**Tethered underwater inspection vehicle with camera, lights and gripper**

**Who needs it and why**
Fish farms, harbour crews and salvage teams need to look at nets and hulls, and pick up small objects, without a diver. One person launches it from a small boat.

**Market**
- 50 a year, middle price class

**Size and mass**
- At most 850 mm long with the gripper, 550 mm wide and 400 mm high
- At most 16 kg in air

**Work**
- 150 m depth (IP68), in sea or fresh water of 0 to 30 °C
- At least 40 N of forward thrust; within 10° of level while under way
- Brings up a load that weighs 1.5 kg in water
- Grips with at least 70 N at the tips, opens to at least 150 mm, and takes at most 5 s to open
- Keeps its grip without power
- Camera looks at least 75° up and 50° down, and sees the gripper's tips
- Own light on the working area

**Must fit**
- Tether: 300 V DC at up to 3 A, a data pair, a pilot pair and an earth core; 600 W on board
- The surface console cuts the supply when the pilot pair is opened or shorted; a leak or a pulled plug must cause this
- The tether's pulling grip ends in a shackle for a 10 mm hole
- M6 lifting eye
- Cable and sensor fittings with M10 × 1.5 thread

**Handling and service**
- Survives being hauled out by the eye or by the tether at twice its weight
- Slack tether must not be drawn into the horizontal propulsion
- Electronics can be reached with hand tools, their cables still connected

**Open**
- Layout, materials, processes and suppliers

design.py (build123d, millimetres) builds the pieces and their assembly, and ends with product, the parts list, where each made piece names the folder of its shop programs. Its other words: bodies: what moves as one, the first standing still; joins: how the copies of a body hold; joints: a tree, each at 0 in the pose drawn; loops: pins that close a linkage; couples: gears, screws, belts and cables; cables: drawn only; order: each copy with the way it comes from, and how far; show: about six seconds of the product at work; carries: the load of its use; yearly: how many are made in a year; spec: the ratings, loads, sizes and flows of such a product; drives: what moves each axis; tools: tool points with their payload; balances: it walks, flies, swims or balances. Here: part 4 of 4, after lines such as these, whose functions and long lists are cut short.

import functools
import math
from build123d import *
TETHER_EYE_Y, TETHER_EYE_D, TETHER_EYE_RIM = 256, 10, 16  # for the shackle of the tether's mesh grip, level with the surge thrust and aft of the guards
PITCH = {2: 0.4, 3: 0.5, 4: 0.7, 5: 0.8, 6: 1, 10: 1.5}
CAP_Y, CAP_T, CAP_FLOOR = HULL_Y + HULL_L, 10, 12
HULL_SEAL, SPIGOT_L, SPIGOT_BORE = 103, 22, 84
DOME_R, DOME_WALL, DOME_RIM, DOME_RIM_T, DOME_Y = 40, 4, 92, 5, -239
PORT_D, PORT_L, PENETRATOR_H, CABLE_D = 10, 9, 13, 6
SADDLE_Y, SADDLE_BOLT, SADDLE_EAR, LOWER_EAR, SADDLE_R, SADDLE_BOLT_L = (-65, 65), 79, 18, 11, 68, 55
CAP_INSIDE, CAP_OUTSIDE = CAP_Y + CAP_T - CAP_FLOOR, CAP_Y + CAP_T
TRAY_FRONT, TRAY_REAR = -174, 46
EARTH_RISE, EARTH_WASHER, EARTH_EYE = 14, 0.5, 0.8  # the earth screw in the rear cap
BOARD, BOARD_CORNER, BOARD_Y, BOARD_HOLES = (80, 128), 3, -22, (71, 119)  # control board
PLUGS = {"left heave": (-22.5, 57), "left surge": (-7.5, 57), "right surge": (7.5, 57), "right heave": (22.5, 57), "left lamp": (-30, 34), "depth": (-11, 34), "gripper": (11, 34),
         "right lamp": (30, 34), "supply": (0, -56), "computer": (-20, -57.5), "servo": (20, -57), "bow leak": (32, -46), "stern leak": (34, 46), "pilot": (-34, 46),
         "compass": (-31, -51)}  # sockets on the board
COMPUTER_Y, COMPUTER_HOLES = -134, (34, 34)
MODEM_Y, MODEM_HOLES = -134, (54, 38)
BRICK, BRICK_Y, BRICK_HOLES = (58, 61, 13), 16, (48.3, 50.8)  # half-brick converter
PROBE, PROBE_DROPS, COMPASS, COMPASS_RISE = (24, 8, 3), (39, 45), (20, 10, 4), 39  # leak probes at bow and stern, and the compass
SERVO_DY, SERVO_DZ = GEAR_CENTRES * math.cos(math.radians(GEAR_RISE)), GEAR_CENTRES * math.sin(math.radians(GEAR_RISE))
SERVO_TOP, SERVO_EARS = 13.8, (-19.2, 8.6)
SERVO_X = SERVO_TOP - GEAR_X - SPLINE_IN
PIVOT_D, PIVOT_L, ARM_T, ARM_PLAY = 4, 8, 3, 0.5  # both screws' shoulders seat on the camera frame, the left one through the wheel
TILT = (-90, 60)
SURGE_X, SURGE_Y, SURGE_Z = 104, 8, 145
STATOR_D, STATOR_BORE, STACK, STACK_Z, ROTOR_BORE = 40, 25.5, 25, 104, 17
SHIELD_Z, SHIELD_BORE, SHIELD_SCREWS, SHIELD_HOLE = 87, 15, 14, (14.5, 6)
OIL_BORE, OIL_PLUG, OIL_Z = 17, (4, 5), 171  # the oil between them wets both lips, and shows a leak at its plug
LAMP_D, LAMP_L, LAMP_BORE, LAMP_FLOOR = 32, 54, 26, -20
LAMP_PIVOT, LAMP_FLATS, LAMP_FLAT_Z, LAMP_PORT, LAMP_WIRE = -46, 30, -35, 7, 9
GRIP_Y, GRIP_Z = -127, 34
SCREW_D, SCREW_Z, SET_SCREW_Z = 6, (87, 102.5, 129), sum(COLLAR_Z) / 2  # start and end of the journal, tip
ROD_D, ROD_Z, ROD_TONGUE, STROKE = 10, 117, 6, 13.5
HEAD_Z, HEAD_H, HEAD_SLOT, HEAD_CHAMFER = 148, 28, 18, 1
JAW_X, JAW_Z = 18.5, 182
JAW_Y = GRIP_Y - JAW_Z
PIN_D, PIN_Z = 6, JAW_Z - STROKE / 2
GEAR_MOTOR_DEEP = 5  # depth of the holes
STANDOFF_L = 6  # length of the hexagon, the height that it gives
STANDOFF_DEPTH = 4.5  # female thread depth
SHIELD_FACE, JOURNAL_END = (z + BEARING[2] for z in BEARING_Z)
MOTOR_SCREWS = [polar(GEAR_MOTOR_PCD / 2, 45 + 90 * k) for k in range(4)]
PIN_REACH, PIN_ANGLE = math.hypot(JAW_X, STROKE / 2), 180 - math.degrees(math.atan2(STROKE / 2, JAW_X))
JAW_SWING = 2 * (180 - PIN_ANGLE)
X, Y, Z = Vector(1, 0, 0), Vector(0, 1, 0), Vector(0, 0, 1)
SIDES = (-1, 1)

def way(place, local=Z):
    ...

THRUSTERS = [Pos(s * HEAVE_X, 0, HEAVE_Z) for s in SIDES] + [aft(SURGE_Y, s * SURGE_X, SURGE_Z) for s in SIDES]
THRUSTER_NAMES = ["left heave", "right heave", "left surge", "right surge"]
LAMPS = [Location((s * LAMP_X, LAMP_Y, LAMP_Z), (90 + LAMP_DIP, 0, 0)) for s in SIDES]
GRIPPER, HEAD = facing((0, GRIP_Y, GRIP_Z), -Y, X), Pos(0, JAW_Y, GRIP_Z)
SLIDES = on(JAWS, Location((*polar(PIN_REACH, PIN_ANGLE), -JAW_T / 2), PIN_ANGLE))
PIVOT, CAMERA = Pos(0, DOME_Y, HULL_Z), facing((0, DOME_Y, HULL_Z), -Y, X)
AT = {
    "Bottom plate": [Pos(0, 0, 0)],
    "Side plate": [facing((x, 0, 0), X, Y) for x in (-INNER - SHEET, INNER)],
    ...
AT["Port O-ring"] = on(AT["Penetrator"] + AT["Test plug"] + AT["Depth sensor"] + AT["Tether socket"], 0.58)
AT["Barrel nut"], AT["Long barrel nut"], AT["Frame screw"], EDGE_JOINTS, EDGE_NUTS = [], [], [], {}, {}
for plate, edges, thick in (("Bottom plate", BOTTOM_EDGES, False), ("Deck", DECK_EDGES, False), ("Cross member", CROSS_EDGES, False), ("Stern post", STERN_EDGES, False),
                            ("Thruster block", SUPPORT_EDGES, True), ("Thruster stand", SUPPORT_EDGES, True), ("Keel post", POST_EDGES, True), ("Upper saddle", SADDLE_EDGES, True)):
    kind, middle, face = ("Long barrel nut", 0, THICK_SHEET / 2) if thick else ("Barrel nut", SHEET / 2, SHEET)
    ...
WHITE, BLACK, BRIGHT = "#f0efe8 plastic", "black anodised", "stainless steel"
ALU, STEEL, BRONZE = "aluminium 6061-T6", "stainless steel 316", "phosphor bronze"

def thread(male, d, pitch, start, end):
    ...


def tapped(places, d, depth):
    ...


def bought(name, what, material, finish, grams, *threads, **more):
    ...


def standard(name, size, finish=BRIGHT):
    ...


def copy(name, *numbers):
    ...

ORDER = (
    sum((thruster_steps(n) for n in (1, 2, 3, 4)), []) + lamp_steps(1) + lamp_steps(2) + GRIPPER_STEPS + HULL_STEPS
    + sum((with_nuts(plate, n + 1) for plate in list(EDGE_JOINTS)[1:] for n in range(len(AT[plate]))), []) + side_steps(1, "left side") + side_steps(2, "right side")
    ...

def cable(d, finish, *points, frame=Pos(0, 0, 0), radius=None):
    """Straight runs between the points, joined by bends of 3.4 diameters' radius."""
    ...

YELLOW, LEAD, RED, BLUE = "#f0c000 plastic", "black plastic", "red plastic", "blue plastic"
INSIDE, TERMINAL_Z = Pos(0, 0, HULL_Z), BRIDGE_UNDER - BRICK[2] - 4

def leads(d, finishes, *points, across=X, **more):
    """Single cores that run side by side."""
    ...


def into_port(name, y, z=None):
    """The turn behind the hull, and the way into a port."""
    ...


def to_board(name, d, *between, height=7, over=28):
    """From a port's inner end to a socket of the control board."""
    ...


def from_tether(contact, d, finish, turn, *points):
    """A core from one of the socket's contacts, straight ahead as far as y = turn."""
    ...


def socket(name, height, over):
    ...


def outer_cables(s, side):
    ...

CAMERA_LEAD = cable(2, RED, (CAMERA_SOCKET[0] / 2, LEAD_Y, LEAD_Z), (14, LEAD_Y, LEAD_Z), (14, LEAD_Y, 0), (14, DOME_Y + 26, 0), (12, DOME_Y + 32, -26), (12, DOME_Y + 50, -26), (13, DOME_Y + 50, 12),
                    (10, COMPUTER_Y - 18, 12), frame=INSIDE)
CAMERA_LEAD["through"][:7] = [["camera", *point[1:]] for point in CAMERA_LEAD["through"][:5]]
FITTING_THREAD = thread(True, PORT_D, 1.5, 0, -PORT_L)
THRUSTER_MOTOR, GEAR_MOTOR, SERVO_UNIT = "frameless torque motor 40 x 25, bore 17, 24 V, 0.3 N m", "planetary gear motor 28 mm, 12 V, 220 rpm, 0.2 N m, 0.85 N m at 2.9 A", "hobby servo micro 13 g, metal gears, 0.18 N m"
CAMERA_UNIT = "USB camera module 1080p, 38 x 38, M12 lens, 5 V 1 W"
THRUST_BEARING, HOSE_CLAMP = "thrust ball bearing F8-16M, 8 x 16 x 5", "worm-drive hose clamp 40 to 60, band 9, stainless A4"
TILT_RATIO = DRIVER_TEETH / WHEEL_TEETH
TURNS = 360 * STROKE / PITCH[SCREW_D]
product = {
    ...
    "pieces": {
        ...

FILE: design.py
        **bought("Clamp worm", HOSE_CLAMP, STEEL, BRIGHT, 9),
        **bought("Dome", "acrylic camera dome 80, wall 4, flange 92, 200 m", "acrylic", "clear", 73),
        **bought("Penetrator", "compression cable penetrator M10 for 5 to 6 mm cable, 300 m", ALU, "aluminium", 6, FITTING_THREAD),
        **bought("Test plug", "vacuum test plug M10", ALU, "aluminium", 7, FITTING_THREAD),
        **bought("Depth sensor", "depth and temperature sensor M10, 30 bar, I2C", ALU, "red paint", 9, FITTING_THREAD),
        **bought("Tether socket", "keyed bulkhead connector M10 with locking thread, 7 male pins (earth first, pilot pair last), 600 V 5 A, 300 m", "aluminium, anodised, and neoprene", BLACK, 16, FITTING_THREAD),
        **bought("Anode", "zinc button anode 16 x 13, hole 4.5", "zinc", "grey zinc", 17),
        **bought("Earth washer", "serrated lock washer DIN 6798 A4.3, stainless", STEEL, BRIGHT, 0.1),
        **bought("Earth terminal", "bare crimp ring terminal M4, 1 mm2", "copper, tinned", "tin", 0.5),
        **bought("Standoff", "male-female hexagon standoff M3 x 6 + 6, 5.5 across flats, brass", "brass", "brass", 1.4, thread(True, 3, 0.5, 0, -6), thread(False, 3, 0.5, STANDOFF_L, STANDOFF_L - STANDOFF_DEPTH)),
        **bought("Computer", "single-board computer 40 x 40 with Ethernet and USB, 5 V 2 W", "FR4", "blue", 18),
        **bought("Tether modem", "power-line Ethernet modem module 60 x 44, 5 V 2 W", "FR4", "green", 24),
        **bought("Converter", "isolated half-brick DC converter 300 V to 24 V, 600 W, with input fuse and terminals", "potted, aluminium base", "dark grey plastic", 110),
        **bought("Leak probe", "self-adhesive leak sensor probe", "FR4 and sponge", "blue", 1),
        **bought("Compass", "self-adhesive compass module 20 x 10, three axes, I2C, 3.3 V", "FR4", "blue", 1.5),
        **bought("Camera", CAMERA_UNIT, "FR4 and glass", "black plastic", 15.5),
        **bought("Camera socket", CAMERA_UNIT, "PA6", WHITE, 0.5),
        **bought("Pivot screw", "shoulder screw 4 x 8, M3 x 7, stainless", STEEL, BRIGHT, 1.8, thread(True, 3, 0.5, -PIVOT_L, -PIVOT_L - 7)),
        **bought("Servo case", SERVO_UNIT, "pa6, glass-filled", "grey plastic", 12.7),
        **bought("Servo output", SERVO_UNIT, "brass", "brass", 0.7, thread(False, 2, 0.4, SERVO_TOP, SERVO_TOP - 4)),
        **bought("Motor driver", "sensorless reversing brushless speed controller 24 V 20 A, supply current limited to 5 A, potted on a heat plate", "potted, aluminium base", "blue plastic", 20),
        **bought("Lead sleeve", "cable grommet sleeve, bore 4.5, 10 long, for a 6 mm hole, silicone", "silicone", "black rubber", 0.15),
        **bought("Stator stack", THRUSTER_MOTOR, "laminated silicon steel", "steel", 122),
        **bought("Stator windings", THRUSTER_MOTOR, "copper, potted", "copper", 22),
        **bought("Rotor", THRUSTER_MOTOR, "steel ring with neodymium magnets", "nickel", 54),
        **bought("Wave washer", "wave spring washer for a 19 mm bearing, free height 1.6, 60 N at 0.8", "stainless spring steel 301", "steel", 0.2),
        **bought("Shaft seal", "rotary pressure lip seal 8 x 20 x 5, FKM, 20 bar", "rubber FKM", "black rubber", 2),
        **bought("Inner seal", "rotary pressure lip seal 8 x 16 x 5, FKM, 20 bar", "rubber FKM", "black rubber", 1.2),
        **bought("Oil plug", "sealing screw M4 x 5, hexagon socket, with an O-ring groove under its head, stainless A4", STEEL, BRIGHT, 1.1, thread(True, OIL_PLUG[0], PITCH[OIL_PLUG[0]], 0, -OIL_PLUG[1])),
        **bought("LED", "white COB LED on a 21 mm aluminium board, 12 V 0.83 A 10 W", "aluminium", "#e6dc6e plastic", 1.4),
        **bought("Lamp glass", "toughened glass disc 33 x 4", "glass", "clear", 8.5),
        **bought("Gearbox", GEAR_MOTOR, "steel and zinc", "steel", 70.2, *tapped([Pos(*p, 0) for p in MOTOR_SCREWS], 3, GEAR_MOTOR_DEEP)),
        **bought("Gripper motor", GEAR_MOTOR, "zinc steel", "grey zinc steel", 85),
        **bought("Gear motor shaft", GEAR_MOTOR, "steel C45", "steel", 5.3),
        **bought("Back washer", "shim washer DIN 988 10 x 16 x 0.2", "spring steel", "steel", 0.2),
        **bought("Stop spring", "disc spring DIN 2093 A, 14 x 7.2 x 0.8, 797 N", "spring steel", "blackened steel", 0.7),
        **bought("Stop ring", "disc spring DIN 2093 A, 20 x 10.2 x 1.1, 1520 N", "spring steel", "blackened steel", 2),
        **bought("Jaw pad", "EPDM strip 14 x 1.5, 60 long", "rubber EPDM", "black rubber", 1.5),
        **bought("Clamp liner", "self-adhesive EPDM strip 14 x 1.5, 52 long", "rubber EPDM", "black rubber", 1.3),
        **bought("Thrust washer", THRUST_BEARING, "bearing steel 100Cr6", "ground steel", 1.4),
        **bought("Thrust race", THRUST_BEARING, "bearing steel 100Cr6", "ground steel", 2.6),
        **bought("Rod seal", "hydraulic rod seal 10 x 16 x 4, polyurethane u-cup, 400 bar", "polyurethane 93 shore a", "blue", 0.5),
        **bought("Saddle washer", "large washer ISO 7093, 5.3 x 15 x 1, stainless A4", STEEL, BRIGHT, 1.2),
        **bought("Bracket washer", "large washer ISO 7093, 3.2 x 9 x 0.8, stainless A4", STEEL, BRIGHT, 0.35),
        **standard("Saddle bolt", f"ISO4017 M5x{SADDLE_BOLT_L}"),
        **standard("Saddle nut", "ISO7040 M5"),
        **standard("Ballast nut", "ISO10511 M4"),
        **standard("Hull O-ring", "ORING 99x2.5", "black rubber"),
        **standard("Hull screw", "ISO7380 M3x8"),
        **standard("Dome O-ring", "ORING 80x2.5", "black rubber"),
        **standard("Bright dome screw", "ISO7380 M4x12"),
        **standard("Black dome screw", "ISO7380 M4x12", "blackened steel"),
        **standard("Port O-ring", "ORING 10x1.5", "black rubber"),
        **standard("Earth screw", "ISO4762 M4x8"),
        **standard("Anode screw", "ISO4762 M4x20"),
        **standard("Bridge screw", "ISO4762 M4x35"),
        **standard("Tray screw", "ISO7380 M4x10"),
        **standard("Mount screw", "ISO4762 M3x8"),
        **standard("Board screw", "ISO7045 M3x5"),
        **standard("Converter screw", "ISO4762 M3x20"),
        **standard("Camera screw", "ISO7045 M2x12"),
        **standard("Camera nut", "ISO4032 M2"),
        **standard("Wheel dowel", "ISO2338 2x8"),
        **standard("Servo screw", "TAPPING 2.2x8"),
        **standard("Servo gear screw", "ISO7045 M2x5"),
        **standard("Can O-ring", "ORING 39x2", "black rubber"),
        **standard("Driver screw", "ISO7380 M3x8"),
        **standard("Bearing inner ring", "BEARING 698", "steel"),
        **standard("Bearing outer ring", "BEARING 698", "steel"),
        **standard("Nozzle screw", "ISO4762 M3x8"),
        **standard("Oil O-ring", "ORING 4x1", "black rubber"),
        **standard("Guard screw", "TAPPING 2.9x16"),
        **standard("Drive pin", "ISO2338 3x16"),
        **standard("Propeller washer", "ISO7089 M6"),
        **standard("Propeller nut", "ISO7040 M6"),
        **standard("Lamp O-ring", "ORING 26x2", "black rubber"),
        **standard("Lamp screw", "ISO7380 M3x6"),
        **standard("Bracket screw", "ISO7380 M3x20"),
        **standard("Bracket nut", "ISO10511 M3"),
        **standard("Barrel O-ring", "ORING 29x2", "black rubber"),
        **standard("Motor screw", "ISO4762 M3x25"),
        **standard("Set screw", "ISO4026 M3x5"),
        **standard("Carrier dowel", "ISO2338 2.5x8"),
        **standard("Lock screw", "ISO4026 M3x3"),
        **standard("Head screw", "ISO4762 M3x16"),
        **standard("Jaw screw", "ISO7045 M5x35"),
        **standard("Jaw nut", "ISO7040 M5"),
        **standard("Clamp screw", "ISO7380 M5x10"),
    },
    "bodies": {
        "frame": ["Bottom plate-1"],
        **{name + " rotor": [f"{piece}-{n}" for piece in ("Propeller shaft", "Rotor", "Drive pin", "Propeller washer", "Propeller nut")] + copy("Bearing inner ring", 2 * n - 1, 2 * n)
           + copy("Left propeller" if n % 2 else "Right propeller", (n + 1) // 2) for n, name in enumerate(THRUSTER_NAMES, 1)},
        "camera": sum(map(copy, ("Camera frame", "Camera", "Camera socket", "Camera screw", "Camera nut", "Tilt wheel", "Wheel dowel", "Pivot screw")), []),
        "servo gear": ["Servo gear-1", "Servo output-1", "Servo gear screw-1"],
        "lead screw": ["Lead screw-1", "Gear motor shaft-1", "Set screw-1", *copy("Thrust washer")],
        "push rod": ["Push rod-1", "Drive nut-1", "Lock screw-1", "Jaw pin-1"],
        "right jaw": ["Forked jaw-1", "Jaw pad-1"],
        "left jaw": ["Single jaw-1", "Jaw pad-2"],
        "right block": ["Slide block-1"],
        "left block": ["Slide block-2"],
    },
    "joins": [
        *[["Float insert-%d" % n, "Float-1", "glue"] for n in range(1, 5)],
        *[[f"{a}-{n}", f"{b}-{n}", how] for n in range(1, 5) for a, b, how in (("Stator stack", "Motor can", "glue"), ("Bearing shield", "Motor can", "glue"), ("Rotor", "Propeller shaft", "glue"),
                                                                                  ("Lead sleeve", "Bearing shield", "press"), ("Shaft seal", "Nose cap", "press"), ("Inner seal", "Nose cap", "press"))],
        *[[f"{a}-{n}", f"{b}-{(n + 1) // 2}", how] for n in range(1, 9) for a, b, how in (("Bearing inner ring", "Propeller shaft", "press"), ("Clamp band", "Motor can", "clamp"))],
        *[[f"Clamp band-{n}", f"Thruster {'block' if n < 5 else 'stand'}-{(n - 1) // 2 % 2 + 1}", "clamp"] for n in range(1, 9)],
        *[[f"{saddle} saddle-{n}", "Hull tube-1", "clamp"] for saddle in ("Upper", "Lower") for n in (1, 2)],
        *[[f"LED-{n}", f"Lamp body-{n}", "glue"] for n in (1, 2)],
        ["Clamp liner-1", "Clamp strap-1", "glue"], ["Clamp liner-1", "Gripper barrel-1", "clamp"], ["Wheel dowel-1", "Camera frame-1", "press"], ["Tilt wheel-1", "Wheel dowel-1", "press"],
        ["Leak probe-1", "Camera mount-1", "glue"], ["Leak probe-2", "Rear cap-1", "glue"], ["Compass-1", "Camera mount-1", "glue"], ["Camera socket-1", "Camera-1", "solder"],
        ["Servo gear-1", "Servo output-1", "press"],
        ["Carrier dowel-1", "Gripper front cap-1", "press"], ["Stop sleeve-1", "Gripper front cap-1", "press"],
        ["Jaw pad-1", "Forked jaw-1", "glue"], ["Jaw pad-2", "Single jaw-1", "glue"],
    ],
    "joints": [
        *[{"name": name, "type": "hinge", "on": "frame", "moves": name + " rotor", "at": list((place * Pos(0, 0, STACK_Z)).position), "axis": list(way(place))} for name, place in zip(THRUSTER_NAMES, THRUSTERS)],
        {"name": "tilt", "type": "hinge", "on": "frame", "moves": "camera", "at": list(PIVOT.position), "axis": [1, 0, 0], "range": list(TILT)},
        {"name": "servo", "type": "hinge", "on": "frame", "moves": "servo gear", "at": list(AT["Servo gear"][0].position), "axis": [1, 0, 0]},
        {"name": "grip", "type": "hinge", "on": "frame", "moves": "lead screw", "at": [0, GRIP_Y - SET_SCREW_Z, GRIP_Z], "axis": [0, 1, 0], "range": [0, TURNS]},
        {"name": "rod", "type": "slide", "on": "frame", "moves": "push rod", "at": [0, GRIP_Y - HEAD_Z, GRIP_Z], "axis": [0, -1, 0], "range": [0, STROKE]},
        *[{"name": side + " jaw", "type": "hinge", "on": "frame", "moves": side + " jaw", "at": [s * JAW_X, JAW_Y, GRIP_Z], "axis": [0, 0, s], "range": [0, round(JAW_SWING + 0.05, 1)]} for s, side in zip(SIDES, ("left", "right"))],
        *[{"name": side + " block", "type": "slide", "on": side + " jaw", "moves": side + " block", "at": list(place.position), "axis": list(way(place, -X)), "range": [0, round(PIN_REACH - JAW_X + 0.05, 1)]}
          for side, place in zip(("right", "left"), SLIDES)],
    ],
    "couples": [
        {"follows": "servo", "drive": "tilt", "ratio": -1 / TILT_RATIO, "between": ["Servo gear-1", "Tilt wheel-1"]},
        {"follows": "rod", "drive": "grip", "ratio": PITCH[SCREW_D] / 360, "between": ["Drive nut-1", "Lead screw-1"]},
    ],
    "loops": [{"between": [side + " block", "push rod"], "at": [0, GRIP_Y - PIN_Z, GRIP_Z], "axis": [0, 0, 1]} for side in ("left", "right")],
    # Thrusters: 22 N each between their guards (26 without) at 3000 rpm and 0.24 N m, and at 150 m 0.04 N m more for the oiled lips. The drivers' 5 A allow the peak torque below 750 rpm, as in reversing.
    # Gripper: 0.73 N m (2.5 A) on the greased screw drives the rod with 1380 N either way, about 80 N at the tips; they part 62 mm in 1.5 s.
    #   Backing off a full grip takes 0.43 N m (1.5 A). At 150 m the sea and the rod's seal take 0.09 N m in opening, which leaves 70 N at the tips.
    #   At either end the nut lands on disc springs with 2000 N at most, clear of the screw's shoulder; 0.62 N m frees it, and a start gives 0.85.
    "drives": [
        *[{"joint": name, "by": [f"Stator stack-{n}", f"Rotor-{n}"], "rated": 0.3, "peak": 0.85, "speed": 18000} for n, name in enumerate(THRUSTER_NAMES, 1)],
        {"joint": "tilt", "by": ["Servo case-1", "Servo output-1"], "rated": 0.04, "peak": 0.13, "speed": 60},
        {"joint": "grip", "by": ["Gearbox-1", "Gear motor shaft-1"], "rated": 0.2, "peak": 0.85, "speed": 1320},
    ],
    "tools": [{"on": "Gripper head-1", "at": [0, JAW_Y - 100, GRIP_Z], "payload_kg": 1.5}],
    # It swims: 14.7 litres carry it with 200 g to spare, 37 mm above its centre of mass, which rights it with 5.3 N m at most. No thruster can trim its pitch.
    #   The surge thrust acts 13 mm under the middle of the frontal area, and tilts it by about 6 degrees at full ahead.
    #   The camera's tilt follows U6 and keeps the view level.
    #   It dives with 44 N and rises with about 43, through the floor's windows under the jets. With 0.25 kg in the jaws it stays within 10 degrees of level;
    #   with its full payload it swims up about 39 degrees nose down.
    "balances": True,
    # Supply. The console feeds 300 V DC, 3 A, down the tether. Its contactor takes power from every drive, and is dropped by the stop button, by an insulation monitor,
    #   and by the 12 V pilot loop, if that is open (the plug is out) or shorted (a leak).
    #   300 V: tether socket -> converter (fused). The tether's data pair goes to the modem, its pilot pair to J15, and its pull to the stern post.
    #   Earth: tether socket -> green and yellow core -> a screw of its own in the rear cap, which bonds hull, tray and anode.
    #   24 V, 25 A: converter -> control board J1 (XT60); all loads at once take 23 A.  12 V, 5 A and 5 V, 3 A: step-down converters U1 and U2 on that board.
    #   U2 has a diode and a store that bridge 15 ms.  3.3 V, 0.1 A: U3.
    #   Four thrusters, 24 V, limited to 5 A each: fuses F1 to F4 -> J2 to J5 with a pulse from U4 -> yellow cable -> driver in the can -> three phases to the stator. No brake, no encoder.
    #   Gripper motor, 12 V, 0.7 A, limited to 2.9 A: shunt and amplifier U7 -> bridge U5 -> J6 -> yellow cable -> two leads to its terminals.
    #   After 0.2 s of start U4 stops it by its current, at 2.5 A in shutting and in opening; a new command starts it again either way.
    #   Two lamps, 0.83 A each: constant-current drivers U8 and U9 on 24 V, dimmed by U4 -> J7 and J8 -> yellow cables -> LEDs.
    #   Tilt servo, 5 V, 0.7 A, with its own potentiometer: J9.  Depth sensor and compass: I2C on J10 and J16.  Inertial sensor U6 is on the board.
    #   Leak probes at bow and stern: J11 and J14. Either tells U4, and shorts the pilot loop through the optocoupler U10.
    #   The 5 V plug of J12 and the 12 V plug of J15 are each the only one of their kind, and fit no sensor's socket.
    #   Computer, 5 V and serial: J12. Camera: USB to the computer. Modem: Ethernet and 5 V from the computer.
    "cables": [
        *outer_cables(-1, "left"), *outer_cables(1, "right"),
        cable(CABLE_D - 1, YELLOW, (0, GRIP_Y - PORT_L, GRIP_Z), (0, GRIP_Y + 40, GRIP_Z), (17, -62, 70), (21, -62, 118), (21, 135, 118), *into_port("gripper", 135)),
        to_board("gripper", 2.4, (26, 64, -14), (25, 58, 12), (14, 44, 37)),
        to_board("depth", 2.4, (-6, 59, -38), (-28, 55, -37), (-26, 54, 12), (-14, 44, 37)),
        *[cable(4, LEAD, (0, 0, PORT_L), (0, 0, 22), (0, 7, 44), (0, 5, 62), (0, 5, SHIELD_Z - 11), frame=place) for place in THRUSTERS],
        *[c for place in THRUSTERS for c in leads(1.3, (RED, BLUE, LEAD), (0, 9, SHIELD_Z - 8), (0, 14.5, SHIELD_Z - 8), (0, 14.5, SHIELD_FACE + 1), (0, 15.5, STACK_Z - 3.6), frame=place)],
        *[cable(1, finish, (0.6 * s, -LAMP_PORT, PORT_L - LAMP_L), (0.6 * s, -LAMP_PORT - 0.5, -43), (0.6 * s, -LAMP_WIRE, -40), (0.6 * s, -LAMP_WIRE, LAMP_FLOOR + 1), (3.4 * s, -LAMP_WIRE + 0.4, LAMP_FLOOR + 2), frame=place)
          for place in LAMPS for s, finish in ((-1, RED), (1, LEAD))],
        *[cable(1, finish, (s, 0, PORT_L), (s, 0, 12.5), (s * 9, 0, 15.5), frame=GRIPPER) for s, finish in ((1, RED), (-1, LEAD))],
        *[from_tether(k, 1.8, finish, turn, (x, turn - 14, TERMINAL_Z), (x, BRICK_Y + 29, TERMINAL_Z)) for k, finish, turn, x in (("plus", RED, 72, 9), ("minus", LEAD, 66, -9))],
        from_tether("earth", 1.8, "green and yellow plastic", 69, (-28, 69, -8), (-23, CAP_INSIDE - 2.4, EARTH_RISE), (-9, CAP_INSIDE - 2.4, EARTH_RISE)),
        *[from_tether(k, 1.2, finish, 60, (x, 46, -38), (x, -60, -38), (x + 8, -100, -15), (x + 8, MODEM_Y + 20, -15)) for k, finish, x in (("data 1", BLUE, -18), ("data 2", WHITE, -21))],
        *[from_tether(k, 1, finish, turn, (x, turn - 8, -20), (x, 52, 22), *socket("pilot", 7, 22)) for k, finish, turn, x in (("pilot 1", "orange plastic", 66, -35), ("pilot 2", "violet plastic", 62, -33))],
        *[cable(3.4, finish, (x, BRICK_Y - 29, TERMINAL_Z), (x, -104, TERMINAL_Z), (x, -104, 38), (x, BOARD_Y + PLUGS["supply"][1] + 2, 38), (x, BOARD_Y + PLUGS["supply"][1], 18), frame=INSIDE) for x, finish in ((3.6, RED), (-3.6, LEAD))],
        cable(3, BLUE, (10, MODEM_Y + 20, -15), (12, -100, -15), (12, -100, 14), (0, COMPUTER_Y + 20, 14), frame=INSIDE),
        cable(2, LEAD, (-16, COMPUTER_Y, 14), (-16, COMPUTER_Y, 28), *socket("computer", 7, 28), frame=INSIDE),
        *leads(1, (LEAD, RED, WHITE), (SERVO_X + 15.9, DOME_Y + SERVO_DY - 3, 21), (18, DOME_Y + SERVO_DY - 6, 22), (18, TRAY_FRONT - 10, 20), (22, TRAY_FRONT + 10, 26), *socket("servo", 7, 26), across=(X - Y).normalized(), frame=INSIDE),
        *leads(1, (RED, LEAD), (10, TRAY_FRONT + 3, -39), (10, TRAY_FRONT + 12, -36), (32, -166, -10), (32, -166, 22), *socket("bow leak", 7, 22), frame=INSIDE),
        *leads(1, (RED, LEAD), (10, CAP_Y - SPIGOT_L - PROBE[2], -PROBE_DROPS[1]), (10, 53, -43), (35, 51, -22), (35, 51, 22), *socket("stern leak", 7, 22), frame=INSIDE),
        cable(2, LEAD, (-6, TRAY_FRONT + COMPASS[2], COMPASS_RISE), (-6, -155, COMPASS_RISE), (-31, -110, 26), *socket("compass", 7, 26), frame=INSIDE),
        CAMERA_LEAD,
    ],
    "order": ORDER,
    "show": [
        {"light": True, "seconds": 0.4},
        {"move": {"left heave": -1080, "right heave": 1080, "tilt": -50}, "seconds": 1},
        {"move": {"left surge": -1440, "right surge": 1440, "tilt": 45, "grip": 0.55 * TURNS}, "seconds": 2.1},
        {"move": {"left surge": -1800, "right surge": 1080, "grip": 0}, "seconds": 2.1},
        {"move": {"left heave": 0, "right heave": 0, "tilt": 0}, "seconds": 1},
    ],
    "carries": [{"on": ["Gripper head-1"], "newtons": 15}],
    "spec": {
        "size": [450, None, 330],
        "grams": 12200,
        "volts": 300, "watts": 600, "ip": 68,  # to 150 m: 15 bar from outside on hull, cans, lamps and barrel
        "work": [{"drive": "grip", "by": "motor", "out": "rod", "travel": STROKE, "newtons": 1350, "rated": 850}],
        "mates": [["Lifting bar-1", "M6"], ["Rear cap-1", "M10"]],
        "loads": [{"on": "Lifting eye-1", "newtons": 280, "way": [0, 0, 1]},  # twice its weight, as it is hauled out by the eye or by the tether
                  {"on": "Stern post-1", "newtons": 280, "way": [0, 1, 0], "at": [0, TETHER_EYE_Y + TETHER_EYE_D / 2, SURGE_Z]}],
    },
}
